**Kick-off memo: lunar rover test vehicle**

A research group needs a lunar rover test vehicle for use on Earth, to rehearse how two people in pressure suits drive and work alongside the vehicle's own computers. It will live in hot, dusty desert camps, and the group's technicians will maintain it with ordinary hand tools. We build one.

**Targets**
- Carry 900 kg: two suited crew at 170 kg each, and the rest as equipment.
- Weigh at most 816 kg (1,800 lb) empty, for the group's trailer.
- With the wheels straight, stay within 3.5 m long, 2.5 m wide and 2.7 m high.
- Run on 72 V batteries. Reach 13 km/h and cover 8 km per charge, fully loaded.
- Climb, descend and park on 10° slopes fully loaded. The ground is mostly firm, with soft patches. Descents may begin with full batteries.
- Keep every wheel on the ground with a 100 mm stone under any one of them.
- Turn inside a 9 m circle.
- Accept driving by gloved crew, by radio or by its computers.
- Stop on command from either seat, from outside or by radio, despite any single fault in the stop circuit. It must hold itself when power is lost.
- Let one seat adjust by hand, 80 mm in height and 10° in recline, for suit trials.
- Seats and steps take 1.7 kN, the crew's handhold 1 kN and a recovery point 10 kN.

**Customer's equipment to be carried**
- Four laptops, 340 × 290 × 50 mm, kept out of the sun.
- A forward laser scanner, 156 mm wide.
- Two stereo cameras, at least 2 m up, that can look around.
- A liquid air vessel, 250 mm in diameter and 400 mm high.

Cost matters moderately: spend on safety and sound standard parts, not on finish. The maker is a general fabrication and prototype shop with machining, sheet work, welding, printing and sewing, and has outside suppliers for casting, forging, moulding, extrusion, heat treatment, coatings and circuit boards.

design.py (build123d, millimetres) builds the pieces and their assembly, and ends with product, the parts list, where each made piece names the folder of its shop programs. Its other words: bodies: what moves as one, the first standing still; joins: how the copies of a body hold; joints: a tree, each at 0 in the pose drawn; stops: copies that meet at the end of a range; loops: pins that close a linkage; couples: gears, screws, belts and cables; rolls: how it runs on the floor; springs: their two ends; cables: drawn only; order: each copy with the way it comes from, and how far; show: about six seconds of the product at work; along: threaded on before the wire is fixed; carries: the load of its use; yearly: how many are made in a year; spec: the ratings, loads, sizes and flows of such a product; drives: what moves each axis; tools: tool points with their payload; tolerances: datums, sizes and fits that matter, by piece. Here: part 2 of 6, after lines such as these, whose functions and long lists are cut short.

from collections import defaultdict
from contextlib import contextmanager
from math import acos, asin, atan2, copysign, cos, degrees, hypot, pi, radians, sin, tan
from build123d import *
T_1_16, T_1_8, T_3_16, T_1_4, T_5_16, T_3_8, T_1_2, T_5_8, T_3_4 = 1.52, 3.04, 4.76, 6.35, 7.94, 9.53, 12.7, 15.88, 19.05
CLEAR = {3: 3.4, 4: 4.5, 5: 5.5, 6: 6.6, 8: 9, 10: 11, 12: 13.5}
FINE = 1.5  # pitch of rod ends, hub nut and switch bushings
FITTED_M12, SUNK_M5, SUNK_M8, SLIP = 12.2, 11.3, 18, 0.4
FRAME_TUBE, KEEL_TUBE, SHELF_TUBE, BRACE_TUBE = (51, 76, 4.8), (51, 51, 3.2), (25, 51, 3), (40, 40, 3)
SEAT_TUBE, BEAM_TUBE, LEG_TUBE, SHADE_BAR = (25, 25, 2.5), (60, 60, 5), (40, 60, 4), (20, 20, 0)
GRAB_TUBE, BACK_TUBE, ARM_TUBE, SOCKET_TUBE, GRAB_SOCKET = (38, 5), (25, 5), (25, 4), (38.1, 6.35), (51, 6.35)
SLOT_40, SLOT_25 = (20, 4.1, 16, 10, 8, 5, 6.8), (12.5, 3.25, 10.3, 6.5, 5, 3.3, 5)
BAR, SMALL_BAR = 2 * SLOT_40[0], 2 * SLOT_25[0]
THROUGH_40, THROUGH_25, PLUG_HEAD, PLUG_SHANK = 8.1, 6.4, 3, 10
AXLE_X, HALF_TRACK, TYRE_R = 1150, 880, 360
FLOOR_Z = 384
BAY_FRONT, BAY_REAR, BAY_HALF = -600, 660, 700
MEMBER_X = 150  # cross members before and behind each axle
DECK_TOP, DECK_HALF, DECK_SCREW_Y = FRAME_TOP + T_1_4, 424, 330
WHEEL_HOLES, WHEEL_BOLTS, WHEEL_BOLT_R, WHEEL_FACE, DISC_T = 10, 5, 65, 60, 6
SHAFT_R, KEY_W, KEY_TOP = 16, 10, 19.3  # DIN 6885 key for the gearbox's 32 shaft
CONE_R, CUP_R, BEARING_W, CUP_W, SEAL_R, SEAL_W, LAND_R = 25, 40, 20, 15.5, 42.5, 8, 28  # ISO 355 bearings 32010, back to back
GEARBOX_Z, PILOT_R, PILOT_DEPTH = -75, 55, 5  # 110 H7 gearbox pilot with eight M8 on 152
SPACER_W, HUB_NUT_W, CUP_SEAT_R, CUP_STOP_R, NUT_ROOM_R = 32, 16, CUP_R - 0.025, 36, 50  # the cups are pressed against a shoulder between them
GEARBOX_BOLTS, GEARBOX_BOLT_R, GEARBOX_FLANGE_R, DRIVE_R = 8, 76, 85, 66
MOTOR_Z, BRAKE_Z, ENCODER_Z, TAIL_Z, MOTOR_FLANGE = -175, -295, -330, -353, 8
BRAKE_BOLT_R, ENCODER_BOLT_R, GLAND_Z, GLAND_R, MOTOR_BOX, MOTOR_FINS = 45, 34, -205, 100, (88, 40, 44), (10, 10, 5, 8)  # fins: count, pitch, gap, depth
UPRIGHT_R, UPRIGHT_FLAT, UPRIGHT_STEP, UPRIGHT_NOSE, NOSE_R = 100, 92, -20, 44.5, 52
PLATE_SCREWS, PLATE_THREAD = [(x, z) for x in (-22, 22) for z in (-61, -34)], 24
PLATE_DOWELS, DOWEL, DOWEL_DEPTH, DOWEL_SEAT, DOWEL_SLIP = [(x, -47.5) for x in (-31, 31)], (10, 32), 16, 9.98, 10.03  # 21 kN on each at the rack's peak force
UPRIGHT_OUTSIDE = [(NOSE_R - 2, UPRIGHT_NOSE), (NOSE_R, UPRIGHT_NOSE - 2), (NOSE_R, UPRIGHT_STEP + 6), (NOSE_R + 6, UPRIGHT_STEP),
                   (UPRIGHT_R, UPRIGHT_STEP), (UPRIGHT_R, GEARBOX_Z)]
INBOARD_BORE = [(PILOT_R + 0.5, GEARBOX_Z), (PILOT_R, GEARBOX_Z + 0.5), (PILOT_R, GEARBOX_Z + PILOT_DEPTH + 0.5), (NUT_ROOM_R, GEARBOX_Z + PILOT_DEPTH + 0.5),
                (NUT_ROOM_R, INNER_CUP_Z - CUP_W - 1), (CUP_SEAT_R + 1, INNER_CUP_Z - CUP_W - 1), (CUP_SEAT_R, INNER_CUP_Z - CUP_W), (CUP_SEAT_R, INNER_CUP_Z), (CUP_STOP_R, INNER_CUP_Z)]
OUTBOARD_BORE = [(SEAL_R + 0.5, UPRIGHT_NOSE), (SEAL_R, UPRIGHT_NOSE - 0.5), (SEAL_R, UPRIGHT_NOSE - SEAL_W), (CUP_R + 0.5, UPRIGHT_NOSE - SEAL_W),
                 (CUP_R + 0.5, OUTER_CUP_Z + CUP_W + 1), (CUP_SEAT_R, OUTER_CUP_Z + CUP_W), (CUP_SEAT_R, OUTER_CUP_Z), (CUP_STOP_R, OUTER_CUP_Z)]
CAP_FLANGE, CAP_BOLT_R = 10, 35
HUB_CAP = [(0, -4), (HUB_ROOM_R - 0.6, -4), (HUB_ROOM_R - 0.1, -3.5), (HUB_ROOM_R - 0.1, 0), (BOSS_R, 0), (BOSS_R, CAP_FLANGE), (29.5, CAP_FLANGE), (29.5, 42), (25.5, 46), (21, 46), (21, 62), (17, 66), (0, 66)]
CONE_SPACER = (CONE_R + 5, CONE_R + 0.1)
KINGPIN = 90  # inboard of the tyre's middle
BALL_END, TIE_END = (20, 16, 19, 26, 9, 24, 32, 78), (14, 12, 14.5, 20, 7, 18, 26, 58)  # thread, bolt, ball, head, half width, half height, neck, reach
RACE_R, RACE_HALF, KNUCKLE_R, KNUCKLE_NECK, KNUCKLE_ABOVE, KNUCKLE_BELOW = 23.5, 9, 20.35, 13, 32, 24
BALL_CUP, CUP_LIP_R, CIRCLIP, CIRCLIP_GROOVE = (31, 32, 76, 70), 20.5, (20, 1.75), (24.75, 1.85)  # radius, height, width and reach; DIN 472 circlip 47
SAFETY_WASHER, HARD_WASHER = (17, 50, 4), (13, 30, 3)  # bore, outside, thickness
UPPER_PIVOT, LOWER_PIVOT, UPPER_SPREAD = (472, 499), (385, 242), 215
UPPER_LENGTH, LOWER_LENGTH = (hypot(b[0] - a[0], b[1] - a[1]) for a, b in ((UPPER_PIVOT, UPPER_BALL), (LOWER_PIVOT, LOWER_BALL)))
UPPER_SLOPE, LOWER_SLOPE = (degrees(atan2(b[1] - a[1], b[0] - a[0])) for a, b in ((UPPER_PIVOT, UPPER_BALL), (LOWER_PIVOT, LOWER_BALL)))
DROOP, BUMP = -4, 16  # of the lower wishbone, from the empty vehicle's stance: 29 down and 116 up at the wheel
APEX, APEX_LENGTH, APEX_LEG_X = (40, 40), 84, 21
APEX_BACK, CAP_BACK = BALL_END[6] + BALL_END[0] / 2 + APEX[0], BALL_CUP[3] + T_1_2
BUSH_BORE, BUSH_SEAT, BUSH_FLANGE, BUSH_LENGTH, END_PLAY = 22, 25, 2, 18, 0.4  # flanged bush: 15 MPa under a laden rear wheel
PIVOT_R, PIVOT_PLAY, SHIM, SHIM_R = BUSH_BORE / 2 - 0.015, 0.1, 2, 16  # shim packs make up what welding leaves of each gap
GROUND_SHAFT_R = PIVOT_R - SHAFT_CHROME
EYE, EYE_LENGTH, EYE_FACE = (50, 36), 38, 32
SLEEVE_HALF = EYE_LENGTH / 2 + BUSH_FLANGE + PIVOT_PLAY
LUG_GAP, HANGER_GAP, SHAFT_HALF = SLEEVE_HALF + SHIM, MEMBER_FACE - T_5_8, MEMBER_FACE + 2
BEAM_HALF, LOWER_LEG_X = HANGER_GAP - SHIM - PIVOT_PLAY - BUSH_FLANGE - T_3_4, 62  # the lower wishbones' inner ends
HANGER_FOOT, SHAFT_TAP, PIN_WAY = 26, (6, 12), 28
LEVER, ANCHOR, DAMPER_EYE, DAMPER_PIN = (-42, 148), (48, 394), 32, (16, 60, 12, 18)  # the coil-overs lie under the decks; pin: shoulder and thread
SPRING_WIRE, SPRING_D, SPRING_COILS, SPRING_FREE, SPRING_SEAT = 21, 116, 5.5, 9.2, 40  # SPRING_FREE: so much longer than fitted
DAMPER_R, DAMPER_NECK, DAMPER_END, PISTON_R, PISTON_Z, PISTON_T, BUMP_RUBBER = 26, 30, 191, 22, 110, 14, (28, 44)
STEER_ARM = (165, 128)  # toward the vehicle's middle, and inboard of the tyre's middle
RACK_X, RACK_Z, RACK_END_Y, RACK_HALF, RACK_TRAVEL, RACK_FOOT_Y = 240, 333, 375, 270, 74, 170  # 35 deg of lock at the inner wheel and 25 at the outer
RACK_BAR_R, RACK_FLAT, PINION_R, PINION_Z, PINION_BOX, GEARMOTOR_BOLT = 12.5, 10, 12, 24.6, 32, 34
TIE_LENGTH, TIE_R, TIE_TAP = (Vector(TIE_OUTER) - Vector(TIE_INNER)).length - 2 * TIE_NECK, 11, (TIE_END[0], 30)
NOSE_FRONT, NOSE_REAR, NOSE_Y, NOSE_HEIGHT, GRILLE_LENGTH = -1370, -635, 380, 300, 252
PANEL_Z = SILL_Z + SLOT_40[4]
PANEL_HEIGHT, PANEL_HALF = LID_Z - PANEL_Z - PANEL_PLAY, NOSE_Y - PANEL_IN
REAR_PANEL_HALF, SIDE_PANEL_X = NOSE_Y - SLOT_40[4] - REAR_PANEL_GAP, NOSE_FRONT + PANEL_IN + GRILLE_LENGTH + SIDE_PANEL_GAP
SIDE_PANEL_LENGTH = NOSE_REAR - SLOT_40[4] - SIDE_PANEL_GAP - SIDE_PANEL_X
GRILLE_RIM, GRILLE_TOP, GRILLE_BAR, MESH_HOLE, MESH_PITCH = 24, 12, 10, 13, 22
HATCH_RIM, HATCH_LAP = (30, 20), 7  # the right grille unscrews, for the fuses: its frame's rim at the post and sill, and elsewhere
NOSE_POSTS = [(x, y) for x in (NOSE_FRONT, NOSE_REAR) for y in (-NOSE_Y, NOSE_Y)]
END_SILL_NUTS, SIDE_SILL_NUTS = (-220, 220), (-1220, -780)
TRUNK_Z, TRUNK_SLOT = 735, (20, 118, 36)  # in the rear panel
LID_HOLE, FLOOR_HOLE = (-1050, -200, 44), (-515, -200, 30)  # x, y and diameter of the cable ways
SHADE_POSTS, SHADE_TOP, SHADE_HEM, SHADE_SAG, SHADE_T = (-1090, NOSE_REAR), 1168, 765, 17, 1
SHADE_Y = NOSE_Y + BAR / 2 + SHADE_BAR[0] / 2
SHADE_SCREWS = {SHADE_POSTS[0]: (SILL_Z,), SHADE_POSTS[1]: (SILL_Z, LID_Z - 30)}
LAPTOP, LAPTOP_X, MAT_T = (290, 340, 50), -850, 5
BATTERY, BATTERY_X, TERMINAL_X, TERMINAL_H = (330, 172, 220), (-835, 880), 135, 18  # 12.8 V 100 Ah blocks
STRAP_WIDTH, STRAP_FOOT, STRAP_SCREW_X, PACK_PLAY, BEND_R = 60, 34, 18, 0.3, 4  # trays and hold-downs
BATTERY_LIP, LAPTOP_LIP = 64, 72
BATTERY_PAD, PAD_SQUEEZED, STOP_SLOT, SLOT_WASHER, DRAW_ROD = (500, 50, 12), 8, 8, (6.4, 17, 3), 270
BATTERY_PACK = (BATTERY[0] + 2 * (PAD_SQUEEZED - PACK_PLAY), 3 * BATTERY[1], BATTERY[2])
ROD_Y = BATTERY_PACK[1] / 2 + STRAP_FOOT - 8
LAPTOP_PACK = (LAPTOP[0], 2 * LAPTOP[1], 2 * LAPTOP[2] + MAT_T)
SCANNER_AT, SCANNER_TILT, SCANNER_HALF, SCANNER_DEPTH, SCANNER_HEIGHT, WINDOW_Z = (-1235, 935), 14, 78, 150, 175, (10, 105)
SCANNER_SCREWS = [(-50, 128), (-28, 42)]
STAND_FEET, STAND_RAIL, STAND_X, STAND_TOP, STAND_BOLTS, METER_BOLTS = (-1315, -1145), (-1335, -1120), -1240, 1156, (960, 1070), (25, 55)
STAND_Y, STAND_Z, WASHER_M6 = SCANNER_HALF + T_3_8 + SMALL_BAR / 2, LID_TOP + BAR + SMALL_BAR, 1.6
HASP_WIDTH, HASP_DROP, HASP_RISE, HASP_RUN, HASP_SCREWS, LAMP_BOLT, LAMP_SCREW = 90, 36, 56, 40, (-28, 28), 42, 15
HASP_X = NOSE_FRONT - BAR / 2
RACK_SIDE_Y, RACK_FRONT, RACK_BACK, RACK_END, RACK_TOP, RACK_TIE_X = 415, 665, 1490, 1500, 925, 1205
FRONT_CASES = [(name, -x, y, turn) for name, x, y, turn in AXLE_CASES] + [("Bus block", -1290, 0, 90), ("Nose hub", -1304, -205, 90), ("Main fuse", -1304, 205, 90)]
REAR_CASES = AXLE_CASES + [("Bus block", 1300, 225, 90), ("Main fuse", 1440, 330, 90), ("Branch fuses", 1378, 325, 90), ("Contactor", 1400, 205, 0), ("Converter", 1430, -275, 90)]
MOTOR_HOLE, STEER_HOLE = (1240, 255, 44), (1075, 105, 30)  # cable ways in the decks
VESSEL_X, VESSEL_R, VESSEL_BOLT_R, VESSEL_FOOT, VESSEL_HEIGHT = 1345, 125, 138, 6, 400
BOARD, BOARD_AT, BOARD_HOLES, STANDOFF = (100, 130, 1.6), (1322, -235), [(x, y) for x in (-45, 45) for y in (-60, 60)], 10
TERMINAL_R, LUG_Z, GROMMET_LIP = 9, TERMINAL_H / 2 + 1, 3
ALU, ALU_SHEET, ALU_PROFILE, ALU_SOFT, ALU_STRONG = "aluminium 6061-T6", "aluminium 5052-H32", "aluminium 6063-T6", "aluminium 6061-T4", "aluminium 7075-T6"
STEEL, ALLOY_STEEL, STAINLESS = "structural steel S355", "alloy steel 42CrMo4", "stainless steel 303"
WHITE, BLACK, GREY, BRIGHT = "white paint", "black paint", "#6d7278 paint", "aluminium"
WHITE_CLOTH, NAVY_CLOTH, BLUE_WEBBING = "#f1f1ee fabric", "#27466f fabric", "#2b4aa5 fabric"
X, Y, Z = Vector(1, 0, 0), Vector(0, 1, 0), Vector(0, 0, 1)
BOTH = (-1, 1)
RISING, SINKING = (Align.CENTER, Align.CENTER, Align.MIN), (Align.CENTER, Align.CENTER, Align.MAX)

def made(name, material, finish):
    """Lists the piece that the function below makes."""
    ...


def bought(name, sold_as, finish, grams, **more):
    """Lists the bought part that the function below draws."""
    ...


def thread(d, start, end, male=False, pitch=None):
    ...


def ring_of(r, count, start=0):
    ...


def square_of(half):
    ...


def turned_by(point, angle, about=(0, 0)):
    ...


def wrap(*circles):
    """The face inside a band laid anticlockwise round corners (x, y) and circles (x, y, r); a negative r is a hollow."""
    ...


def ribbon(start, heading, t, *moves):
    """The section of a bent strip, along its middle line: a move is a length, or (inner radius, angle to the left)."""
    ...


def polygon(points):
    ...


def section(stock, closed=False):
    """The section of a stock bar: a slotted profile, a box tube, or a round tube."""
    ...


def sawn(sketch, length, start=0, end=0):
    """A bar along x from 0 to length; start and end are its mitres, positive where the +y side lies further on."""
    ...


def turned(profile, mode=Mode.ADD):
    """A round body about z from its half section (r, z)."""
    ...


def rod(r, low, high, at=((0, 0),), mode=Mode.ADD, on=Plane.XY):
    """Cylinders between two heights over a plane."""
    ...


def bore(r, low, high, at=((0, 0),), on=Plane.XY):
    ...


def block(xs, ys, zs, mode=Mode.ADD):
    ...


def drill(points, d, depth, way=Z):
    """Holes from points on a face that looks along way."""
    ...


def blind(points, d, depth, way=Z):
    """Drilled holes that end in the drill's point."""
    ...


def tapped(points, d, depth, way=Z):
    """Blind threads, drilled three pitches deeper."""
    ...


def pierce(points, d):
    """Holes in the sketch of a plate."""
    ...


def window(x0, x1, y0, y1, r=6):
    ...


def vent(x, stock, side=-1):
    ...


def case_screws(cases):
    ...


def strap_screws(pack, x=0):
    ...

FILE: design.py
@made("Hub cap", ALU, BRIGHT)
def make_hub_cap():
    with BuildPart() as p:
        turned(HUB_CAP)
        bore(CLEAR[6] / 2, 0, CAP_FLANGE, ring_of(CAP_BOLT_R, WHEEL_BOLTS, 36))
    return p.part


@made("Upright", ALU, "black anodised aluminium")
def make_upright():
    with BuildPart() as p:
        turned(UPRIGHT_OUTSIDE + INBOARD_BORE + OUTBOARD_BORE[::-1])
        tapped([(x, y, GEARBOX_Z) for x, y in ring_of(GEARBOX_BOLT_R, GEARBOX_BOLTS)], 8, 21, -Z)
        for k in BOTH:
            block((-UPRIGHT_R, UPRIGHT_R), (k * UPRIGHT_FLAT, k * (UPRIGHT_R + 1)), (GEARBOX_Z, UPRIGHT_STEP), Mode.SUBTRACT)
            tapped([(x, k * UPRIGHT_FLAT, z) for x, z in PLATE_SCREWS], 10, PLATE_THREAD, Y * k)
            blind([(x, k * UPRIGHT_FLAT, z) for x, z in PLATE_DOWELS], DOWEL_SEAT, DOWEL_DEPTH + 1, Y * k)
    return p.part


@bought("Dowel", "hardened dowel pin ISO 8734 10 m6 x 32", "steel", 20)
def make_dowel():
    with BuildPart() as p:
        turned(chamfered_bar(DOWEL[0] / 2 + 0.006, DOWEL[1]))
    return p.part


@made("Cone spacer", ALLOY_STEEL, "steel")
def make_cone_spacer():
    """The hub nut is tightened against it; it is faced to leave the bearings 0.03 of end float."""
    with BuildPart() as p:
        rod(CONE_SPACER[0], 0, SPACER_W)
        bore(CONE_SPACER[1], 0, SPACER_W)
    return p.part


@bought("Bearing cup", "tapered roller bearing 32010", "steel", 130)
def make_bearing_cup():
    with BuildPart() as p:
        turned([(33.1, 0), (CUP_R, 0), (CUP_R, CUP_W), (36.2, CUP_W)])
    return p.part


@bought("Bearing cone", "tapered roller bearing 32010", "steel", 240)
def make_bearing_cone():
    with BuildPart() as p:
        turned([(CONE_R, 0), (33.05, 0), (35.85, 14), (35.5, BEARING_W - 2), (31, BEARING_W - 2), (31, BEARING_W), (CONE_R, BEARING_W)])
    return p.part


@bought("Hub seal", "double-lip shaft seal 56 x 85 x 8 NBR", "black rubber", 45, material="rubber NBR")
def make_hub_seal():
    with BuildPart() as p:
        turned([(LAND_R, 0), (LAND_R + 2, 0), (LAND_R + 2, 5), (SEAL_R - 2, 5), (SEAL_R - 2, 0), (SEAL_R, 0), (SEAL_R, SEAL_W), (LAND_R, SEAL_W)])
    return p.part


@bought("Hub nut", "precision lock nut M50 x 1.5 with face holes and axial locking screws", "steel", 220, threads=[thread(2 * CONE_R, (0, 0, 0), (0, 0, HUB_NUT_W), pitch=FINE)])
def make_hub_nut():
    """Is tightened to 200 Nm with a pin socket and then locked, both from its free face at z = 0."""
    with BuildPart() as p:
        turned([(CONE_R, 0), (35, 0), (35, HUB_NUT_W - 3), (30.5, HUB_NUT_W), (CONE_R, HUB_NUT_W)])
        bore(2.5, 0, 6, ring_of(CONE_R + 5.5, 4))
        bore(1.5, 0, 3, ring_of(CONE_R + 5.5, 4, 45))
    return p.part


GEARBOX, BRAKE = "planetary gearbox 132, 40 to 1, 450 Nm rated, 700 Nm peak", "spring-applied brake 24 V 20 W 12 Nm with hand release"
MOTOR = "finned brushless motor 72 V 4300 rpm, 11 Nm at 60 A, 16 Nm peak, with thermistor"
MOTOR_BOLTS, BRAKE_BOLTS, ENCODER_BOLTS = ring_of(GEARBOX_BOLT_R, 4, 22.5), ring_of(BRAKE_BOLT_R, 3, 90), ring_of(ENCODER_BOLT_R, 2)
MOTOR_SHAFT_R, MOTOR_FLAT = 10, 8.5


@bought("Gearbox case", GEARBOX, "#3a3d42 paint", 9200, threads=[thread(6, (x, y, MOTOR_Z), (x, y, MOTOR_Z + 12)) for x, y in MOTOR_BOLTS])
def make_gearbox_case():
    with BuildPart() as p:
        turned([(0, GEARBOX_Z + PILOT_DEPTH), (PILOT_R - 0.02, GEARBOX_Z + PILOT_DEPTH), (PILOT_R - 0.02, GEARBOX_Z), (GEARBOX_FLANGE_R, GEARBOX_Z), (GEARBOX_FLANGE_R, GEARBOX_Z - 12),
                (DRIVE_R, GEARBOX_Z - 12), (DRIVE_R, MOTOR_Z), (0, MOTOR_Z)])
        rod(10, MOTOR_Z, MOTOR_Z + 12, [(0.97 * x, 0.97 * y) for x, y in MOTOR_BOLTS])
        bore(3, MOTOR_Z, MOTOR_Z + 12, MOTOR_BOLTS)
        bore(CLEAR[8] / 2, GEARBOX_Z - 12, GEARBOX_Z, ring_of(GEARBOX_BOLT_R, GEARBOX_BOLTS))
        turned([(0, -60), (SHAFT_R + 0.05, -60), (SHAFT_R + 0.05, -100), (54, -100), (54, -160), (17.05, -160), (17.05, MOTOR_Z), (40, MOTOR_Z), (40, MOTOR_Z - 1), (0, MOTOR_Z - 1)], Mode.SUBTRACT)
    return p.part


@bought("Gearbox output", GEARBOX, "steel", 3200)
def make_gearbox_output():
    with BuildPart() as p:
        turned([(0, -8), (SHAFT_R - 1, -8), (SHAFT_R - 0.01, -9), (SHAFT_R - 0.01, -100.1), (53, -100.1), (53, -136), (0, -136)])
        block((0, KEY_TOP - 0.3), (0.01 - KEY_W / 2, KEY_W / 2 - 0.01), (-57, -12))
    return p.part


def flatted_bore(low, high):
    with BuildSketch(Plane.XY.offset(low)) as s:
        Circle(MOTOR_SHAFT_R)
        with Locations((MOTOR_FLAT + 5, 0)):
            Rectangle(10, 30, mode=Mode.SUBTRACT)
    extrude(s.sketch, high - low, mode=Mode.SUBTRACT)


@bought("Gearbox input", GEARBOX, "steel", 500)
def make_gearbox_input():
    with BuildPart() as p:
        turned([(0, -136.1), (30, -136.1), (30, -159.9), (17, -159.9), (17, MOTOR_Z + 1), (0, MOTOR_Z + 1)])
        flatted_bore(MOTOR_Z, -143)
    return p.part


@bought("Motor stator", MOTOR, BLACK, 8700, threads=[thread(5, (x, y, BRAKE_Z), (x, y, BRAKE_Z + 12)) for x, y in BRAKE_BOLTS])
def make_motor_stator():
    """The brake's and the encoder's leads plug into its terminal box."""
    (out, width, length), (fins, pitch, gap, depth) = MOTOR_BOX, MOTOR_FINS
    with BuildPart() as p:
        rod(DRIVE_R, BRAKE_Z, MOTOR_Z)
        chamfer(p.edges().group_by(Axis.Z)[0], depth)
        for z in (BRAKE_Z + pitch * (k + 1) for k in range(fins)):
            turned([(DRIVE_R - depth, z), (DRIVE_R, z), (DRIVE_R, z + gap), (DRIVE_R - depth, z + gap)], Mode.SUBTRACT)
        block((DRIVE_R - 2 * depth, out), (-width / 2, width / 2), (GLAND_Z - length / 2, GLAND_Z + length / 2))
        rod(10, MOTOR_Z - MOTOR_FLANGE, MOTOR_Z, [(0.97 * x, 0.97 * y) for x, y in MOTOR_BOLTS])
        rod(14, out, GLAND_R, [(0, GLAND_Z)], on=Plane.YZ)
        bore(CLEAR[6] / 2, MOTOR_Z - MOTOR_FLANGE, MOTOR_Z, MOTOR_BOLTS)
        bore(2.5, BRAKE_Z, BRAKE_Z + 12, BRAKE_BOLTS)
        bore(MOTOR_SHAFT_R + 0.05, BRAKE_Z, MOTOR_Z)
        bore(40, BRAKE_Z + 16, MOTOR_Z - 16)
    return p.part


@bought("Motor rotor", MOTOR, "steel", 3600)
def make_motor_rotor():
    with BuildPart() as p:
        rod(MOTOR_SHAFT_R, TAIL_Z + 8, -144)
        rod(39.3, BRAKE_Z + 16.1, MOTOR_Z - 16.1)
        for ends in ((MOTOR_Z, -144), (TAIL_Z, BRAKE_Z)):
            block((MOTOR_FLAT, 12), (-10, 10), ends, Mode.SUBTRACT)
    return p.part


@bought("Brake body", BRAKE, "zinc steel", 1600, threads=[thread(4, (x, y, ENCODER_Z), (x, y, ENCODER_Z + 9)) for x, y in ENCODER_BOLTS])
def make_brake_body():
    with BuildPart() as p:
        rod(52, ENCODER_Z, BRAKE_Z)
        block((50, 60), (-5, 5), (ENCODER_Z + 6, ENCODER_Z + 18))
        bore(CLEAR[5] / 2, ENCODER_Z, BRAKE_Z, BRAKE_BOLTS)
        bore(2, ENCODER_Z, ENCODER_Z + 9, ENCODER_BOLTS)
        bore(MOTOR_SHAFT_R + 1, ENCODER_Z, BRAKE_Z)
        bore(39, BRAKE_Z - 13.1, BRAKE_Z - 3.9)
    return p.part


@bought("Brake disc", BRAKE, "#5b4a3a plastic", 200)
def make_brake_disc():
    with BuildPart() as p:
        rod(38, BRAKE_Z - 13, BRAKE_Z - 4)
        flatted_bore(BRAKE_Z - 13, BRAKE_Z - 4)
    return p.part


@bought("Motor encoder", "magnetic encoder 1024 lines 5 V IP67", "black plastic", 180)
def make_motor_encoder():
    with BuildPart() as p:
        rod(28, TAIL_Z, ENCODER_Z)
        rod(39, ENCODER_Z - 4, ENCODER_Z)
        bore(CLEAR[4] / 2, ENCODER_Z - 4, ENCODER_Z, ENCODER_BOLTS)
        bore(MOTOR_SHAFT_R + 1, TAIL_Z + 7, ENCODER_Z)
    return p.part


# ---------------------------------------------------------------- suspension and steering
def ball_plate_holes():
    pierce(PLATE_SCREWS, CLEAR[10])
    pierce(PLATE_DOWELS, DOWEL_SLIP)
    pierce([(0, -KINGPIN)], BALL_END[1])


@made("Ball plate", STEEL, BLACK)
def make_ball_plate():
    """Holds the upper ball over the upright; y is the distance outboard of the tyre's middle."""
    with BuildPart() as p:
        with BuildSketch():
            add(wrap((0, -KINGPIN, 22), (30, -60, 14), (38, UPRIGHT_STEP - 6, 6), (-38, UPRIGHT_STEP - 6, 6), (-30, -60, 14)))
            ball_plate_holes()
        extrude(amount=T_3_4)
    return p.part


@made("Steering arm", STEEL, BLACK)
def make_steering_arm():
    """Holds the lower ball and the tie rod, and is hollowed where it passes the rim; it is turned over for the other hand."""
    tip = (STEER_ARM[0], -STEER_ARM[1])
    with BuildPart() as p:
        with BuildSketch():
            add(wrap((0, -KINGPIN, 22), (62, -104, -36), (*tip, 16), (178, -76, -36), (72, UPRIGHT_STEP - 30, 30), (-38, UPRIGHT_STEP - 6, 6), (-30, -60, 14)))
            ball_plate_holes()
            pierce([tip], TIE_END[1])
        extrude(amount=T_3_4)
    return p.part


def rod_end_housing(size):
    """The shank points to -y."""
    shank, _, ball, head, half, _, _, reach = size
    with BuildPart() as p:
        rod(head, -half, half)
        rod(shank / 2, head - 4, reach, on=Plane.XZ)
        Sphere(ball + 0.03, mode=Mode.SUBTRACT)
    return p.part


def rod_end_ball(size):
    _, bolt, ball, _, _, height, _, _ = size
    with BuildPart() as p:
        Sphere(ball)
        rod(bolt / 2 + 3, -height, height)
        bore(bolt / 2 + 0.1, -height, height)
    return p.part


def shank_thread(size):
    return [thread(size[0], (0, -size[3], 0), (0, -size[7], 0), True, FINE)]


BALL_JOINT, TIE_JOINT = "sealed high-angle alloy steel rod end M20 x 1.5, bore 16", "sealed high-angle alloy steel rod end M14 x 1.5, bore 12"


@bought("Ball joint housing", BALL_JOINT, "zinc steel", 300, threads=shank_thread(BALL_END))
def make_ball_joint_housing():
    return rod_end_housing(BALL_END)


@bought("Ball joint ball", BALL_JOINT, "steel", 160)
def make_ball_joint_ball():
    return rod_end_ball(BALL_END)


@bought("Tie end housing", TIE_JOINT, "zinc steel", 120, threads=shank_thread(TIE_END))
def make_tie_end_housing():
    return rod_end_housing(TIE_END)


@bought("Tie end ball", TIE_JOINT, "steel", 70)
def make_tie_end_ball():
    return rod_end_ball(TIE_END)


LOAD_JOINT = "sealed PTFE-lined spherical bearing GE 30 (47 x 18) with high-angle spacers, bore 16, 40 kN axial"


@bought("Load joint race", LOAD_JOINT, "steel", 90)
def make_load_joint_race():
    with BuildPart() as p:
        rod(RACE_R + 0.01, -RACE_HALF, RACE_HALF)
        Sphere(KNUCKLE_R + 0.03, mode=Mode.SUBTRACT)
    return p.part


@bought("Load joint ball", LOAD_JOINT, "steel", 250)
def make_load_joint_ball():
    with BuildPart() as p:
        Sphere(KNUCKLE_R)
        rod(KNUCKLE_NECK, -KNUCKLE_BELOW, KNUCKLE_ABOVE)
        bore(BALL_END[1] / 2 + 0.1, -KNUCKLE_BELOW, KNUCKLE_ABOVE)
    return p.part


@made("Ball cup", STEEL, GREY)
def make_ball_cup():
    """The wheel's load pulls the race up against the lip; drawn about the ball."""
    r, height, width, reach = BALL_CUP
    with BuildPart() as p:
        with BuildSketch():
            add(wrap((-width / 2, -reach), (width / 2, -reach), (0, 0, r)))
            pierce([(0, 0)], 2 * CUP_LIP_R)
        extrude(amount=height / 2, both=True)
        bore(RACE_R, -height / 2, RACE_HALF)
        bore(CIRCLIP_GROOVE[0], -RACE_HALF - CIRCLIP_GROOVE[1], -RACE_HALF)
    return p.part


@bought("Circlip", "internal circlip DIN 472 47 x 1.75", "blackened steel", 6, material="spring steel")
def make_circlip():
    with BuildPart() as p:
        rod(CIRCLIP_GROOVE[0] - 0.05, 0, CIRCLIP[1])
        bore(CIRCLIP[0], 0, CIRCLIP[1])
        block((0, RACE_R + 2), (-5, 5), (0, CIRCLIP[1]), Mode.SUBTRACT)
    return p.part


@made("Leg cap", STEEL, GREY)
def make_leg_cap():
    """Closes both lower legs, and carries the ball cup."""
    with BuildPart() as p:
        with BuildSketch():
            RectangleRounded(APEX_LENGTH + 6, LEG_TUBE[1] + 4, 4)
        extrude(amount=T_1_2)
    return p.part


def ring(inner, outer, t):
    with BuildPart() as p:
        rod(outer / 2, 0, t)
        bore(inner / 2, 0, t)
    return p.part


@bought("Safety washer", "hardened washer 17 x 50 x 4", "zinc steel", 55)
def make_safety_washer():
    """Is wider than a joint's race, so that no ball can leave its arm."""
    return ring(*SAFETY_WASHER)


@bought("Hard washer", "hardened washer 13 x 30 x 3", "zinc steel", 14)
def make_hard_washer():
    return ring(*HARD_WASHER)


@bought("Pin washer", "ISO7089 M16", "zinc steel", 11)
def make_pin_washer():
    return ring(DAMPER_PIN[0] + 1, *HARD_WASHER[1:])


@bought("Shaft shims", "hardened shim pack 22.2 x 32, 0.1 to 4 thick", "steel", 7)
def make_shaft_shims():
    return ring(BUSH_BORE + 0.2, 2 * SHIM_R, SHIM)


@bought("Sleeve shims", "hardened shim pack 12.2 x 32, 0.1 to 4 thick", "steel", 11)
def make_sleeve_shims():
    return ring(FITTED_M12, 2 * SHIM_R, SHIM)


@bought("Pivot bolt", "hexagon bolt with plain shank ISO 4014 M12 x 100, class 10.9", "zinc steel", 100, threads=[thread(12, (0, 0, -70), (0, 0, -100), True)])
def make_pivot_bolt():
    """Is tightened to 80 Nm: 70 MPa under its washers and shims."""
    return make_screw("Bolt", 12, 100)


@bought("Damper pin", "shoulder screw ISO 7379 16 x 60, M12, class 12.9", "blackened steel", 140,
        threads=[thread(DAMPER_PIN[2], (0, 0, -DAMPER_PIN[1]), (0, 0, -DAMPER_PIN[1] - DAMPER_PIN[3]), True)])
def make_damper_pin():
    d, shoulder, screw, length = DAMPER_PIN
    with BuildPart() as p:
        rod(12, 0, 11)
        rod(d / 2 - 0.02, -shoulder, 0)
        rod(screw / 2, -shoulder - length, -shoulder)
        hexagon(8, 5, 11, Mode.SUBTRACT)
    return p.part


@made("Wishbone apex", STEEL, GREY)
def make_wishbone_apex():
    with BuildPart() as p:
        Box(APEX_LENGTH, *APEX)
        bore(BALL_END[0] / 2, -APEX[0] / 2, APEX[0] / 2, on=Plane.XZ)
    return p.part


@made("Wishbone eye", STEEL, WHITE)
def make_wishbone_eye():
    """Drawn about its pivot."""
    with BuildPart() as p:
        with Locations((0, EYE_FACE - EYE[0] / 2, 0)):
            Box(EYE_LENGTH, *EYE)
        bore(BUSH_SEAT / 2, -EYE_LENGTH / 2, EYE_LENGTH / 2, on=Plane.YZ)
    return p.part


# The legs, in the plane of their wishbone, from the pivot's side to the apex
UPPER_LEG = (Vector(UPPER_SPREAD, EYE_FACE), Vector(APEX_LEG_X, UPPER_LENGTH - APEX_BACK))
LOWER_LEG = (Vector(LOWER_LEG_X, BEAM_TUBE[0] / 2), Vector(APEX_LEG_X, LOWER_LENGTH - CAP_BACK))


def leg(stock, ends):
    run = ends[1] - ends[0]
    mitre = degrees(atan2(run.X, run.Y))
    with BuildPart() as p:
        sawn(section(stock), run.length, mitre, mitre)
        vent(run.length / 2, stock, 1)
    return p.part


@made("Upper leg", STEEL, WHITE)
def make_upper_leg():
    return leg(ARM_TUBE, UPPER_LEG)


@made("Lower leg", STEEL, GREY)
def make_lower_leg():
    """74 MPa at its root under a laden rear wheel."""
    return leg(LEG_TUBE, LOWER_LEG)


@made("Pivot beam", STEEL, BLACK)
def make_pivot_beam():
    """Breathes through its bosses while it is welded; the bushes then seal it."""
    with BuildPart() as p:
        sawn(section(BEAM_TUBE), 2 * BEAM_HALF)
    return p.part


@made("Beam boss", STEEL, BLACK)
def make_beam_boss():
    with BuildPart() as p:
        with BuildSketch():
            RectangleRounded(*BEAM_TUBE[:2], 2)
            pierce([(0, 0)], BUSH_SEAT)
        extrude(amount=T_3_4)
    return p.part


@made("Spring lever", STEEL, BLACK)
def make_spring_lever():
    """Slides over the pivot beam and reaches up to the coil-over."""
    half = BEAM_TUBE[0] / 2
    with BuildPart() as p:
        with BuildSketch():
            add(wrap((-half, -half, 13), (half, -half, 13), (half, half, 13), (*LEVER, 21), (-half - 45, half, -30)))
            with Locations((SLIP / 2, SLIP / 2)):
                Rectangle(BEAM_TUBE[0] + SLIP, BEAM_TUBE[1] + SLIP, mode=Mode.SUBTRACT)
            pierce([LEVER], DAMPER_PIN[0])
        extrude(amount=T_1_2)
    return p.part


@bought("Pivot bush", "flanged PTFE-lined dry bush 22 x 25 x 20 with wiper seal", "bronze", 22, material="phosphor bronze")
def make_pivot_bush():
    with BuildPart() as p:
        rod(BUSH_SEAT / 2 + 0.015, -BUSH_LENGTH, 0)
        rod(SHIM_R, 0, BUSH_FLANGE)
        bore(BUSH_BORE / 2 + 0.01, -BUSH_LENGTH, BUSH_FLANGE)
    return p.part


def chamfered_bar(r, length, edge=0.5, inner=0):
    return [(inner, 0), (r - edge, 0), (r, edge), (r, length - edge), (r - edge, length), (inner, length)]


PIVOT_SHAFT_PROFILE = chamfered_bar(GROUND_SHAFT_R, 2 * SHAFT_HALF, 1)
PIVOT_SLEEVE_PROFILE = chamfered_bar(PIVOT_R, 2 * SLEEVE_HALF, inner=FITTED_M12 / 2)
TIE_ROD_PROFILE = chamfered_bar(TIE_R, TIE_LENGTH)


@made("Pivot shaft", ALLOY_STEEL, "chrome")
def make_pivot_shaft():
    """Lies in the reamed holes of both hangers."""
    with BuildPart() as p:
        turned(PIVOT_SHAFT_PROFILE)
        tapped([(0, GROUND_SHAFT_R, SHAFT_HALF - HANGER_GAP - T_5_8 / 2)], *SHAFT_TAP, Y)
    return p.part


@made("Pivot sleeve", STAINLESS, "stainless steel")
def make_pivot_sleeve():
    with BuildPart() as p:
        turned(PIVOT_SLEEVE_PROFILE)
    return p.part


@made("Tie rod", STAINLESS, "stainless steel")
def make_tie_rod():
    with BuildPart() as p:
        turned(TIE_ROD_PROFILE)
        tapped([(0, 0, 0)], *TIE_TAP, -Z)
        tapped([(0, 0, TIE_LENGTH)], *TIE_TAP)
    return p.part


def lever_tip(swing=0):
    return turned_by(LEVER, LOWER_SLOPE + swing, LOWER_PIVOT)


def damper_length(swing=0):
    return (Vector(lever_tip(swing)) - Vector(ANCHOR)).length


SPRING_FITTED, SPRING_SPIGOT = damper_length() - 2 * SPRING_SEAT, SPRING_D / 2 - SPRING_WIRE - 1
DAMPER = "coil-over damper 315 long, 50 stroke, with threaded body, bump rubber and PTFE-lined 16 eyes"


def damper_eye(z):
    rod(19, -DAMPER_EYE / 2 + 0.1, DAMPER_EYE / 2 - 0.1, [(0, z)], on=Plane.YZ)
    bore(DAMPER_PIN[0] / 2 + 0.015, -DAMPER_EYE, DAMPER_EYE, [(0, z)], on=Plane.YZ)


@bought("Spring collar", "threaded preload collar M52 x 1.5", "aluminium", 210, threads=[thread(2 * DAMPER_R, (0, 0, -8), (0, 0, 5), pitch=FINE)])
def make_spring_collar():
    with BuildPart() as p:
        turned([(DAMPER_R, -8), (SPRING_D / 2, -8), (SPRING_D / 2, 0), (SPRING_SPIGOT, 0), (SPRING_SPIGOT, 5), (DAMPER_R, 5)])
    return p.part


@bought("Damper body", DAMPER, BLACK, 1300, threads=[thread(2 * DAMPER_R, (0, 0, DAMPER_NECK), (0, 0, 100), True, FINE)])
def make_damper_body():
    """The piston meets the ends of its room at full bump and full droop."""
    with BuildPart() as p:
        turned([(0, 12), (12, 12), (12, DAMPER_NECK - 4), (DAMPER_R, DAMPER_NECK), (DAMPER_R, DAMPER_END), (0, DAMPER_END)])
        damper_eye(0)
        bore(PISTON_R + 0.05, PISTON_Z + damper_length(BUMP) - damper_length(), PISTON_Z + PISTON_T + damper_length(DROOP) - damper_length())
        bore(8.05, PISTON_Z, DAMPER_END)
    return p.part


@bought("Damper rod", DAMPER, "chrome", 700)
def make_damper_rod():
    end = damper_length()
    seat = end - SPRING_SEAT
    with BuildPart() as p:
        turned([(0, PISTON_Z), (PISTON_R, PISTON_Z), (PISTON_R, PISTON_Z + PISTON_T), (8, PISTON_Z + PISTON_T), (8, seat - 5), (SPRING_SPIGOT, seat - 5), (SPRING_SPIGOT, seat),
                (SPRING_D / 2, seat), (SPRING_D / 2, seat + 6), (12, seat + 12), (12, end - 12), (0, end - 12)])
        damper_eye(end)
    return p.part


@bought("Bump rubber", DAMPER, "black rubber", 70, material="rubber NR")
def make_bump_rubber():
    """Sits on the rod under the spring's seat, and is squeezed by 15 at full bump."""
    (r, length), top = BUMP_RUBBER, damper_length() - SPRING_SEAT - 5
    with BuildPart() as p:
        turned([(8, top - length), (r - 10, top - length), (r, top - length / 2), (r, top), (8, top)])
    return p.part

@made("Road spring", "spring steel", "#b3261e paint")
def make_road_spring():
    """Is pressed solid once before it is fitted. At full bump its wire sees 535 MPa, where EN 13906-1 allows 800."""
    with BuildPart() as p:
        rod(SPRING_D / 2, 0, SPRING_FITTED)
        bore(SPRING_D / 2 - SPRING_WIRE, 0, SPRING_FITTED)
    return p.part


# The rack is drawn about its bar's middle, with +x toward the vehicle's middle
STEERING_RACK, GEARMOTOR = "steering rack and pinion 148 travel, 75 a turn", "geared servo motor 72 V 300 W, 80 to 1, with limit switches and a spring-applied brake 24 V 8 W 1.5 Nm"
RACK_FEET = [(MEMBER_X - RACK_X, k * RACK_FOOT_Y + d) for k in BOTH for d in (-18, 18)]
GEARMOTOR_BOLTS = [(y, PINION_Z + z) for y, z in square_of(GEARMOTOR_BOLT)]
SENSOR_BOLTS, RACK_FOOT_T = [(k * 23, PINION_Z) for k in BOTH], 12
PINION_AT, GEARMOTOR_FACE = [(0, PINION_Z)], PINION_BOX + 10


@bought("Rack housing", STEERING_RACK, BRIGHT, 2400,
        threads=[thread(6, (GEARMOTOR_FACE, y, z), (PINION_BOX, y, z)) for y, z in GEARMOTOR_BOLTS] + [thread(4, (-PINION_BOX, y, z), (9 - PINION_BOX, y, z)) for y, z in SENSOR_BOLTS])
def make_rack_housing():
    top = FLOOR_Z - RACK_Z
    with BuildPart() as p:
        rod(20, -RACK_HALF, RACK_HALF, on=Plane.XZ)
        rod(30, -PINION_BOX, PINION_BOX, PINION_AT, on=Plane.YZ)
        block((PINION_BOX, GEARMOTOR_FACE), (-42, 42), (PINION_Z - 42, PINION_Z + 42))
        for k in BOTH:
            sides = (k * RACK_FOOT_Y - 30, k * RACK_FOOT_Y + 30)
            block((-24, 14), sides, (0, top))
            block((RACK_FEET[0][0] - 22, 0), sides, (top - RACK_FOOT_T, top))
            for rib in range(5):
                rod(24, k * (RACK_HALF - 6 - 12 * rib) - 3, k * (RACK_HALF - 6 - 12 * rib) + 3, on=Plane.XZ)
        bore(RACK_BAR_R + 0.05, -RACK_HALF, RACK_HALF, on=Plane.XZ)
        bore(PINION_R + 0.05, -20.1, GEARMOTOR_FACE, PINION_AT, Plane.YZ)
        bore(4.05, -PINION_BOX, 0, PINION_AT, Plane.YZ)
        bore(3, PINION_BOX, GEARMOTOR_FACE, GEARMOTOR_BOLTS, Plane.YZ)
        bore(2, -PINION_BOX, 9 - PINION_BOX, SENSOR_BOLTS, Plane.YZ)
        bore(CLEAR[8] / 2, 0, top, RACK_FEET)
    return p.part


@bought("Rack bar", STEERING_RACK, "chrome", 3000, threads=[thread(12, (0, k * RACK_END_Y, -RACK_FLAT), (0, k * RACK_END_Y, RACK_FLAT)) for k in BOTH])
def make_rack_bar():
    with BuildPart() as p:
        rod(RACK_BAR_R, -RACK_END_Y - 14, RACK_END_Y + 14, on=Plane.XZ)
        for k in BOTH:
            rod(17, *sorted((k * (RACK_HALF + RACK_TRAVEL), k * (RACK_HALF + RACK_TRAVEL + 7))), on=Plane.XZ)
            for j in BOTH:
                block((-15, 15), (k * (RACK_END_Y - 22), k * (RACK_END_Y + 15)), (j * RACK_FLAT, j * 15), Mode.SUBTRACT)
        bore(6, -15, 15, [(0, k * RACK_END_Y) for k in BOTH])
    return p.part


@bought("Rack pinion", STEERING_RACK, "steel", 180)
def make_rack_pinion():
    with BuildPart() as p:
        rod(PINION_R, -20, GEARMOTOR_FACE - 0.1, PINION_AT, on=Plane.YZ)
        rod(4, -PINION_BOX - 8, 0, PINION_AT, on=Plane.YZ)
        block((16, GEARMOTOR_FACE), (-7, 7), (PINION_Z - 7, PINION_Z + 7), Mode.SUBTRACT)
    return p.part


@bought("Gearmotor case", GEARMOTOR, BLACK, 4100)
def make_gearmotor_case():
    face = GEARMOTOR_FACE
    with BuildPart() as p:
        block((face, face + 8), (-42, 42), (PINION_Z - 42, PINION_Z + 42))
        rod(38, face, face + 85, PINION_AT, on=Plane.YZ)
        rod(35, face, face + 170, PINION_AT, on=Plane.YZ)
        rod(32, face, face + 200, PINION_AT, on=Plane.YZ)
        bore(CLEAR[6] / 2, face, face + 8, GEARMOTOR_BOLTS, Plane.YZ)
        bore(10.05, face, face + 20, PINION_AT, Plane.YZ)
        bore(28.05, face + 20, face + 45.2, PINION_AT, Plane.YZ)
    return p.part


@bought("Gearmotor output", GEARMOTOR, "steel", 500)
def make_gearmotor_output():
    face = GEARMOTOR_FACE
    with BuildPart() as p:
        block((17, face), (-7, 7), (PINION_Z - 7, PINION_Z + 7))
        rod(10, face, face + 21, PINION_AT, on=Plane.YZ)
        rod(28, face + 20.1, face + 45.1, PINION_AT, on=Plane.YZ)
    return p.part


@bought("Steering sensor", "absolute multiturn Hall sensor 5 V", "black plastic", 80)
def make_steering_sensor():
    with BuildPart() as p:
        rod(17, -PINION_BOX - 20, -PINION_BOX, PINION_AT, on=Plane.YZ)
        block((-PINION_BOX - 4, -PINION_BOX), (-28, 28), (PINION_Z - 6, PINION_Z + 6))
        bore(CLEAR[4] / 2, -PINION_BOX - 4, -PINION_BOX, SENSOR_BOLTS, Plane.YZ)
        bore(4.5, -PINION_BOX - 9, -PINION_BOX, PINION_AT, Plane.YZ)
    return p.part


# ---------------------------------------------------------------- nose box
def deck_holes(end):
    """end is -1 for the nose and 1 for the tail."""
    pierce([(end * AXLE_X + i * MEMBER_X, j * DECK_SCREW_Y) for i in BOTH for j in BOTH], CLEAR[8])
    pierce([(end * MOTOR_HOLE[0], k * MOTOR_HOLE[1]) for k in BOTH], MOTOR_HOLE[2])
    pierce([(end * STEER_HOLE[0], end * STEER_HOLE[1])], STEER_HOLE[2])
    pierce(strap_screws(BATTERY_PACK, BATTERY_X[end > 0]), 6)
    pierce(case_screws(REAR_CASES if end > 0 else FRONT_CASES), 5)


SILL_NUTS = [(x, y) for x in (NOSE_FRONT, NOSE_REAR) for y in END_SILL_NUTS] + [(x, k * NOSE_Y) for x in SIDE_SILL_NUTS for k in BOTH]
VESSEL_BOLTS = [(VESSEL_X + x, y) for x, y in ring_of(VESSEL_BOLT_R, 4, 45)]
BOARD_POSTS = [(BOARD_AT[0] + x, BOARD_AT[1] + y) for x, y in BOARD_HOLES]


@made("Front deck", ALU, WHITE)
def make_front_deck():
    front = NOSE_FRONT - BAR / 2 - 3
    with BuildPart() as p:
        with BuildSketch():
            with Locations(((front + BAY_FRONT) / 2, 0)):
                RectangleRounded(BAY_FRONT - front, 2 * DECK_HALF, 4)
            deck_holes(-1)
            pierce(NOSE_POSTS + SILL_NUTS, CLEAR[8])
        extrude(amount=T_1_4)
        with Locations(*NOSE_POSTS, *SILL_NUTS):
            Cone(SUNK_M8 / 2, CLEAR[8] / 2, (SUNK_M8 - CLEAR[8]) / 2, align=RISING, mode=Mode.SUBTRACT)
    return p.part


@made("Rear deck", ALU, "#22283a paint")
def make_rear_deck():
    with BuildPart() as p:
        with BuildSketch():
            with Locations(((BAY_REAR + RACK_END) / 2, 0)):
                RectangleRounded(RACK_END - BAY_REAR, 2 * DECK_HALF, 4)
            deck_holes(1)
            pierce(VESSEL_BOLTS, 6)
            pierce(BOARD_POSTS, 3)
        extrude(amount=T_1_4)
    return p.part


@made("Nose post", ALU_PROFILE, BRIGHT)
def make_nose_post():
    with BuildPart() as p:
        sawn(section(SLOT_40), NOSE_HEIGHT)
        drill([(0, 0, 0)], 8, 22, -X)
        drill([(NOSE_HEIGHT, 0, 0)], 8, 22, X)
    return p.part


@made("End sill", ALU_PROFILE, BRIGHT)
def make_end_sill():
    with BuildPart() as p:
        sawn(section(SLOT_40), 2 * NOSE_Y - BAR)
    return p.part


@made("Side sill", ALU_PROFILE, BRIGHT)
def make_side_sill():
    with BuildPart() as p:
        sawn(section(SLOT_40), NOSE_REAR - NOSE_FRONT - BAR)
    return p.part


@bought("Slot nut", "sliding slot nut M8 for slot 8", "zinc steel", 12, threads=[thread(8, (0, 0, 0), (0, 0, -6))])
def make_slot_nut():
    """z = 0 bears under the slot's lips; the slot runs along x."""
    with BuildPart() as p:
        extrude(Plane.YZ * polygon([(-9.5, 0), (-9.5, -2.7), (-6.4, -6), (6.4, -6), (9.5, -2.7), (9.5, 0)]), 10, both=True)
        bore(4, -6, 0)
    return p.part


def mesh_holes(x0, x1):
    """Staggered holes that fill a grille's window."""
    low, high, rise = GRILLE_RIM + MESH_HOLE / 2, PANEL_HEIGHT - GRILLE_TOP - MESH_HOLE / 2, MESH_PITCH * 0.6
    rows, across = int((high - low) / rise) + 1, int((x1 - x0 - MESH_HOLE) / MESH_PITCH) + 1
    return [((x0 + x1) / 2 + MESH_PITCH * (i - (across - 1 - j % 2) / 2), (low + high) / 2 + rise * (j - (rows - 1) / 2)) for j in range(rows) for i in range(across - j % 2)]


def mesh(length, x0, x1):
    with BuildPart() as p:
        rim = Wire.make_polygon([(0, 0), (length, 0), (length, PANEL_HEIGHT), (0, PANEL_HEIGHT)])
        extrude(Face(rim, [Wire.make_circle(MESH_HOLE / 2, Plane((x, y, 0))) for x, y in mesh_holes(x0, x1)]), T_1_16, dir=Z)
    return p.part


@made("Front grille", ALU, BRIGHT)
def make_front_grille():
    with BuildPart() as p:
        with BuildSketch():
            Rectangle(2 * PANEL_HALF, PANEL_HEIGHT, align=(Align.CENTER, Align.MIN))
            window(GRILLE_BAR, PANEL_HALF - GRILLE_RIM, GRILLE_RIM, PANEL_HEIGHT - GRILLE_TOP)
            window(GRILLE_RIM - PANEL_HALF, -GRILLE_BAR, GRILLE_RIM, PANEL_HEIGHT - GRILLE_TOP)
        extrude(amount=T_1_4)
    return p.part


@made("Front mesh", ALU_SHEET, "#8f9294 paint")
def make_front_mesh():
    return mesh(PANEL_HALF, GRILLE_BAR, PANEL_HALF - GRILLE_RIM)


@made("Side grille", ALU, BRIGHT)
def make_side_grille():
    with BuildPart() as p:
        with BuildSketch():
            Rectangle(GRILLE_LENGTH, PANEL_HEIGHT, align=Align.MIN)
            window(GRILLE_RIM, GRILLE_LENGTH - GRILLE_BAR, GRILLE_RIM, PANEL_HEIGHT - GRILLE_TOP)
        extrude(amount=T_1_4)
    return p.part


@made("Side mesh", ALU_SHEET, "#8f9294 paint")
def make_side_mesh():
    return mesh(GRILLE_LENGTH, GRILLE_RIM, GRILLE_LENGTH - GRILLE_BAR)


HATCH_WINDOW = (HATCH_RIM[0], GRILLE_LENGTH - HATCH_RIM[1], HATCH_RIM[0], PANEL_HEIGHT - HATCH_RIM[1])
HATCH_SCREWS = [(x, y) for x in (HATCH_WINDOW[0] - HATCH_LAP, HATCH_WINDOW[1] + HATCH_LAP) for y in (HATCH_WINDOW[2] + HATCH_LAP, HATCH_WINDOW[3] - HATCH_LAP)]


@made("Hatch frame", ALU, BRIGHT)
def make_hatch_frame():
    with BuildPart() as p:
        with BuildSketch():
            Rectangle(GRILLE_LENGTH, PANEL_HEIGHT, align=Align.MIN)
            window(*HATCH_WINDOW)
            pierce(HATCH_SCREWS, 4)
        extrude(amount=T_5_16)
    return p.part


@made("Hatch", ALU_SHEET, "#8f9294 paint")
def make_hatch():
    x0, x1, y0, y1 = HATCH_WINDOW
    with BuildPart() as p:
        with BuildSketch():
            with Locations(((x0 + x1) / 2, (y0 + y1) / 2)):
                RectangleRounded(x1 - x0 + 4 * HATCH_LAP, y1 - y0 + 4 * HATCH_LAP, 4)
            pierce(mesh_holes(x0, x1), MESH_HOLE)
            pierce(HATCH_SCREWS, CLEAR[4])
        extrude(amount=T_1_16)
    return p.part


@made("Side panel", "ASA", "#1d1e21 plastic")
def make_side_panel():
    with BuildPart() as p:
        Box(SIDE_PANEL_LENGTH, PANEL_HEIGHT, T_5_16, align=Align.MIN)
    return p.part


@made("Rear panel", "ASA", "#1d1e21 plastic")
def make_rear_panel():
    with BuildPart() as p:
        with BuildSketch():
            Rectangle(2 * REAR_PANEL_HALF, PANEL_HEIGHT, align=(Align.CENTER, Align.MIN))
            window(*TRUNK_SLOT[:2], *(TRUNK_Z - PANEL_Z + k * TRUNK_SLOT[2] / 2 for k in BOTH))
        extrude(amount=T_5_16)
    return p.part


STAND_SCREWS = [(x, k * STAND_Y) for x in STAND_FEET for k in BOTH]
HASP_BOLTS = [(HASP_X + 20, y) for y in HASP_SCREWS]


@made("Lid", ALU, "#3b3f46 paint")
def make_lid():
    with BuildPart() as p:
        with BuildSketch():
            with Locations(((NOSE_FRONT + NOSE_REAR) / 2, 0)):
                RectangleRounded(NOSE_REAR - NOSE_FRONT + BAR, 2 * NOSE_Y + BAR, 4)
            pierce(NOSE_POSTS, CLEAR[8])
            pierce(STAND_SCREWS + strap_screws(LAPTOP_PACK, LAPTOP_X), 6)
            pierce(HASP_BOLTS, 5)
            pierce([LID_HOLE[:2]], LID_HOLE[2])
        extrude(amount=T_5_16)
    return p.part


def tray(pack, lip):
    """Its lips keep a pack from sliding along x."""
    half = pack[0] / 2 + PACK_PLAY
    with BuildPart() as p:
        strip = ribbon((-half - T_1_8 / 2, lip), -90, T_1_8, lip - BEND_R - T_1_8, (BEND_R, 90), 2 * (half - BEND_R), (BEND_R, 90), lip - BEND_R - T_1_8)
        extrude(Plane.XZ * strip, pack[1] / 2 + STRAP_FOOT + 2 * BEND_R, both=True)
        bore(CLEAR[6] / 2, 0, T_1_8, strap_screws(pack))
    return p.part


def hold_down(pack):
    """A hat over the pack; its feet stand on the tray."""
    half, turn = pack[1] / 2 + PACK_PLAY, BEND_R + T_1_8
    foot, rise = STRAP_FOOT + BEND_R - turn, pack[2] - BEND_R - turn
    with BuildPart() as p:
        strip = ribbon((-half - turn - foot, T_1_8 / 2), 0, T_1_8, foot, (BEND_R, 90), rise, (BEND_R, -90), 2 * (half - BEND_R), (BEND_R, -90), rise, (BEND_R, 90), foot)
        extrude(Plane.YZ * strip, STRAP_WIDTH / 2, both=True)
        bore(CLEAR[6] / 2, 0, T_1_8, strap_screws(pack))
    return p.part


@made("Battery tray", ALU_SHEET, BRIGHT)
def make_battery_tray():
    return tray(BATTERY_PACK, BATTERY_LIP)


@made("Battery pad", "foam", "black foam")
def make_battery_pad():
    with BuildPart() as p:
        with BuildSketch():
            RectangleRounded(*BATTERY_PAD[:2], 4)
        extrude(amount=BATTERY_PAD[2])
    return p.part


@made("Battery stop", ALU, BRIGHT)
def make_battery_stop():
    """Is pushed against the row before it is screwed down; drawn about its draw rod."""
    with BuildPart() as p:
        with BuildSketch():
            RectangleRounded(STRAP_WIDTH + 12, 2 * ROD_Y - BATTERY_PACK[1], 4)
            with GridLocations(2 * STRAP_SCREW_X, 0, 2, 1):
                SlotCenterToCenter(STOP_SLOT, CLEAR[8], rotation=90, mode=Mode.SUBTRACT)
            pierce([(0, 0)], 8)
        extrude(amount=T_1_2)
    return p.part


@made("Battery bar", ALU, BRIGHT)
def make_battery_bar():
    """Lies on its wide side, which is y; its nuts are drawn down until the foam is 8 thick, at about 1.7 kN."""
    with BuildPart() as p:
        sawn(section(SHELF_TUBE), 2 * ROD_Y + BAR)
        bore(CLEAR[10] / 2, -SHELF_TUBE[0], SHELF_TUBE[0], [(BAR / 2, 0), (BAR / 2 + 2 * ROD_Y, 0)], Plane.XZ)
    return p.part


@bought("Draw rod", f"ROD M8x{DRAW_ROD}", "zinc steel", 85)
def make_draw_rod():
    with BuildPart() as p:
        rod(4, -DRAW_ROD, 0)
    return p.part


@made("Laptop tray", ALU_SHEET, BLACK)
def make_laptop_tray():
    return tray(LAPTOP_PACK, LAPTOP_LIP)


@made("Laptop strap", ALU_SHEET, BLACK)
def make_laptop_strap():
    return hold_down(LAPTOP_PACK)


@made("Laptop mat", "rubber EPDM", "black rubber")
def make_laptop_mat():
    with BuildPart() as p:
        with BuildSketch():
            RectangleRounded(LAPTOP_PACK[0] - 2 * BEND_R, LAPTOP_PACK[1], 10)
        extrude(amount=MAT_T)
    return p.part


@bought("Laptop", "rugged laptop 24 V 60 W with Ethernet", "#17181a plastic", 3800)
def make_laptop():
    with BuildPart() as p:
        with BuildSketch():
            RectangleRounded(*LAPTOP[:2], 14)
        extrude(amount=LAPTOP[2])
        chamfer(p.edges().group_by(Axis.Z)[-1], BEND_R)
        block((-LAPTOP[0] / 2, 3 - LAPTOP[0] / 2), (-LAPTOP[1] / 2, LAPTOP[1] / 2), (30, 32), Mode.SUBTRACT)
    return p.part


@bought("Battery", "sealed lithium iron phosphate battery 12.8 V 100 Ah, 200 A, with built-in protection for six in series", "#3a3d42 plastic", 13300)
def make_battery():
    with BuildPart() as p:
        with BuildSketch():
            RectangleRounded(*BATTERY[:2], 8)
        extrude(amount=BATTERY[2])
        chamfer(p.faces().filter_by(Plane.XY).edges(), BEND_R)
        rod(TERMINAL_R, BATTERY[2], BATTERY[2] + TERMINAL_H, [(k * TERMINAL_X, 0) for k in BOTH])
    return p.part


# ---------------------------------------------------------------- sunshade
SHADE_POST_LENGTH = SHADE_TOP - SHADE_BAR[0] / 2 - DECK_TOP


def shade_post(x, mitre):
    with BuildPart() as p:
        sawn(section(SHADE_BAR), SHADE_POST_LENGTH, 0, mitre)
        drill([(z - DECK_TOP, 0, SHADE_BAR[1] / 2) for z in SHADE_SCREWS[x]], CLEAR[8], SHADE_BAR[1])
    return p.part


@made("Front shade post", ALU_PROFILE, BRIGHT)
def make_front_shade_post():
    return shade_post(SHADE_POSTS[0], -45)


@made("Rear shade post", ALU_PROFILE, BRIGHT)
def make_rear_shade_post():
    return shade_post(SHADE_POSTS[1], 45)


@made("Shade rail", ALU_PROFILE, BRIGHT)
def make_shade_rail():
    with BuildPart() as p:
        sawn(section(SHADE_BAR), SHADE_POSTS[1] - SHADE_POSTS[0], -45, 45)
    return p.part


@made("Sunshade", "fabric", WHITE_CLOTH)
def make_sunshade():
    """Hangs over both rails, and sags between them."""
    r, lead, t = 1.5, 20, SHADE_T
    edge, rise, over = SHADE_Y + SHADE_BAR[0] / 2 + t / 2 + 0.5, SHADE_TOP - SHADE_HEM - r, SHADE_BAR[0] - 1
    half = edge - (r + t / 2) * (1 + sin(radians(SHADE_SAG))) - over - lead * cos(radians(SHADE_SAG))
    side = [rise, (r, -90), over, (r, -SHADE_SAG), lead]
    with BuildPart() as p:
        strip = ribbon((-edge, 0), 90, t, *side, (half / sin(radians(SHADE_SAG)) - t / 2, 2 * SHADE_SAG), *side[::-1])
        extrude(Plane.YZ * strip, (SHADE_POSTS[1] - SHADE_POSTS[0]) / 2 + 4, both=True)
    return p.part


# ---------------------------------------------------------------- laser scanner
SCANNER = "laser scanner 180 deg, 24 V 20 W"
WINDOW_X = -76


@bought("Scanner housing", SCANNER, "#4f94c8 paint", 3900,
        threads=[thread(6, (x, k * SCANNER_HALF, z), (x, k * (SCANNER_HALF - 9), z)) for x, z in SCANNER_SCREWS for k in BOTH])
def make_scanner_housing():
    """Drawn about the middle of its lower rear edge."""
    with BuildPart() as p:
        with BuildSketch(Plane.XY.offset(WINDOW_Z[1])):
            add(wrap((0, -SCANNER_HALF), (0, SCANNER_HALF), (6 - SCANNER_DEPTH, SCANNER_HALF - 6, 6), (6 - SCANNER_DEPTH, 6 - SCANNER_HALF, 6)))
        extrude(amount=SCANNER_HEIGHT - WINDOW_Z[1])
        chamfer(p.edges().group_by(Axis.Z)[-1], 3)
        extrude(wrap((0, -SCANNER_HALF), (0, SCANNER_HALF), (WINDOW_X - 10, 0, SCANNER_HALF)), WINDOW_Z[0], dir=Z)
        block((WINDOW_X, 0), (-SCANNER_HALF, SCANNER_HALF), WINDOW_Z)
        for k in BOTH:
            drill([(x, k * SCANNER_HALF, z) for x, z in SCANNER_SCREWS], 6, 9, Y * k)
    return p.part


@bought("Scanner window", SCANNER, "#0c0a0c plastic", 500)
def make_scanner_window():
    with BuildPart() as p:
        with Locations((WINDOW_X, 0, WINDOW_Z[0])):
            Cone(54, 72, WINDOW_Z[1] - WINDOW_Z[0], align=RISING)
        block((WINDOW_X, 10), (-SCANNER_HALF, SCANNER_HALF), WINDOW_Z, Mode.SUBTRACT)
    return p.part


@bought("Scanner plug", SCANNER, "black plastic", 100)
def make_scanner_plug():
    with BuildPart() as p:
        block((-48, -22), (-30, 30), (SCANNER_HEIGHT, SCANNER_HEIGHT + 20))
        fillet(p.edges().filter_by(Axis.Z), 8)
    return p.part


@made("Stand foot", ALU_PROFILE, BRIGHT)
def make_stand_foot():
    with BuildPart() as p:
        sawn(section(SLOT_40), 2 * STAND_Y + SMALL_BAR)
        bore(CLEAR[6] / 2, -9, 9, [(SMALL_BAR / 2 + k * 2 * STAND_Y, 0) for k in (0, 1)])
    return p.part


@made("Stand rail", ALU_PROFILE, BRIGHT)
def make_stand_rail():
    with BuildPart() as p:
        sawn(section(SLOT_25), STAND_RAIL[1] - STAND_RAIL[0])
        bore(THROUGH_25 / 2, -6, 6, [(x - STAND_RAIL[0], 0) for x in (*STAND_FEET, STAND_X)])
    return p.part


@made("Stand post", ALU_PROFILE, BRIGHT)
def make_stand_post():
    with BuildPart() as p:
        sawn(section(SLOT_25), STAND_TOP - STAND_Z)
        drill([(0, 0, 0)], 6, 18, -X)
        bore(THROUGH_25 / 2, -6, 6, [(z - STAND_Z, 0) for z in STAND_BOLTS])
        bore(THROUGH_25 / 2, -6, 6, [(z, 0) for z in METER_BOLTS], Plane.XZ)
    return p.part


SCANNER_BOLTS = [turned_by(point, SCANNER_TILT, SCANNER_AT) for point in SCANNER_SCREWS]


@made("Scanner cheek", ALU, BRIGHT)
def make_scanner_cheek():
    """Drawn about the foot of its post."""
    with BuildPart() as p:
        with BuildSketch():
            add(wrap((-20, 103, 4), (8, 103, 4), (8, 246, 4), (-98, 242, 4), (-98, 188, 4)))
            pierce([(0, z - STAND_Z) for z in STAND_BOLTS], 6)
            pierce([(x - STAND_X, z - STAND_Z) for x, z in SCANNER_BOLTS], CLEAR[6])
        extrude(amount=T_3_8)
    return p.part


@bought("Tilt meter", "digital inclinometer in a rubber holster, USB 5 V", "#e8b923 plastic", 450, threads=[thread(6, (0, 0, z), (12, 0, z)) for z in METER_BOLTS])
def make_tilt_meter():
    with BuildPart() as p:
        extrude(Plane.XZ * wrap((0, 0), (30, 8, 8), (38, 130), (40, 164, 6), (0, 170)), 16, both=True)
        chamfer(p.faces().filter_by(Plane.XZ).edges(), 2)
        rod(7, 165, 188, [(14, 0)])
        drill([(0, 0, z) for z in METER_BOLTS], 6, 12, -X)
    return p.part
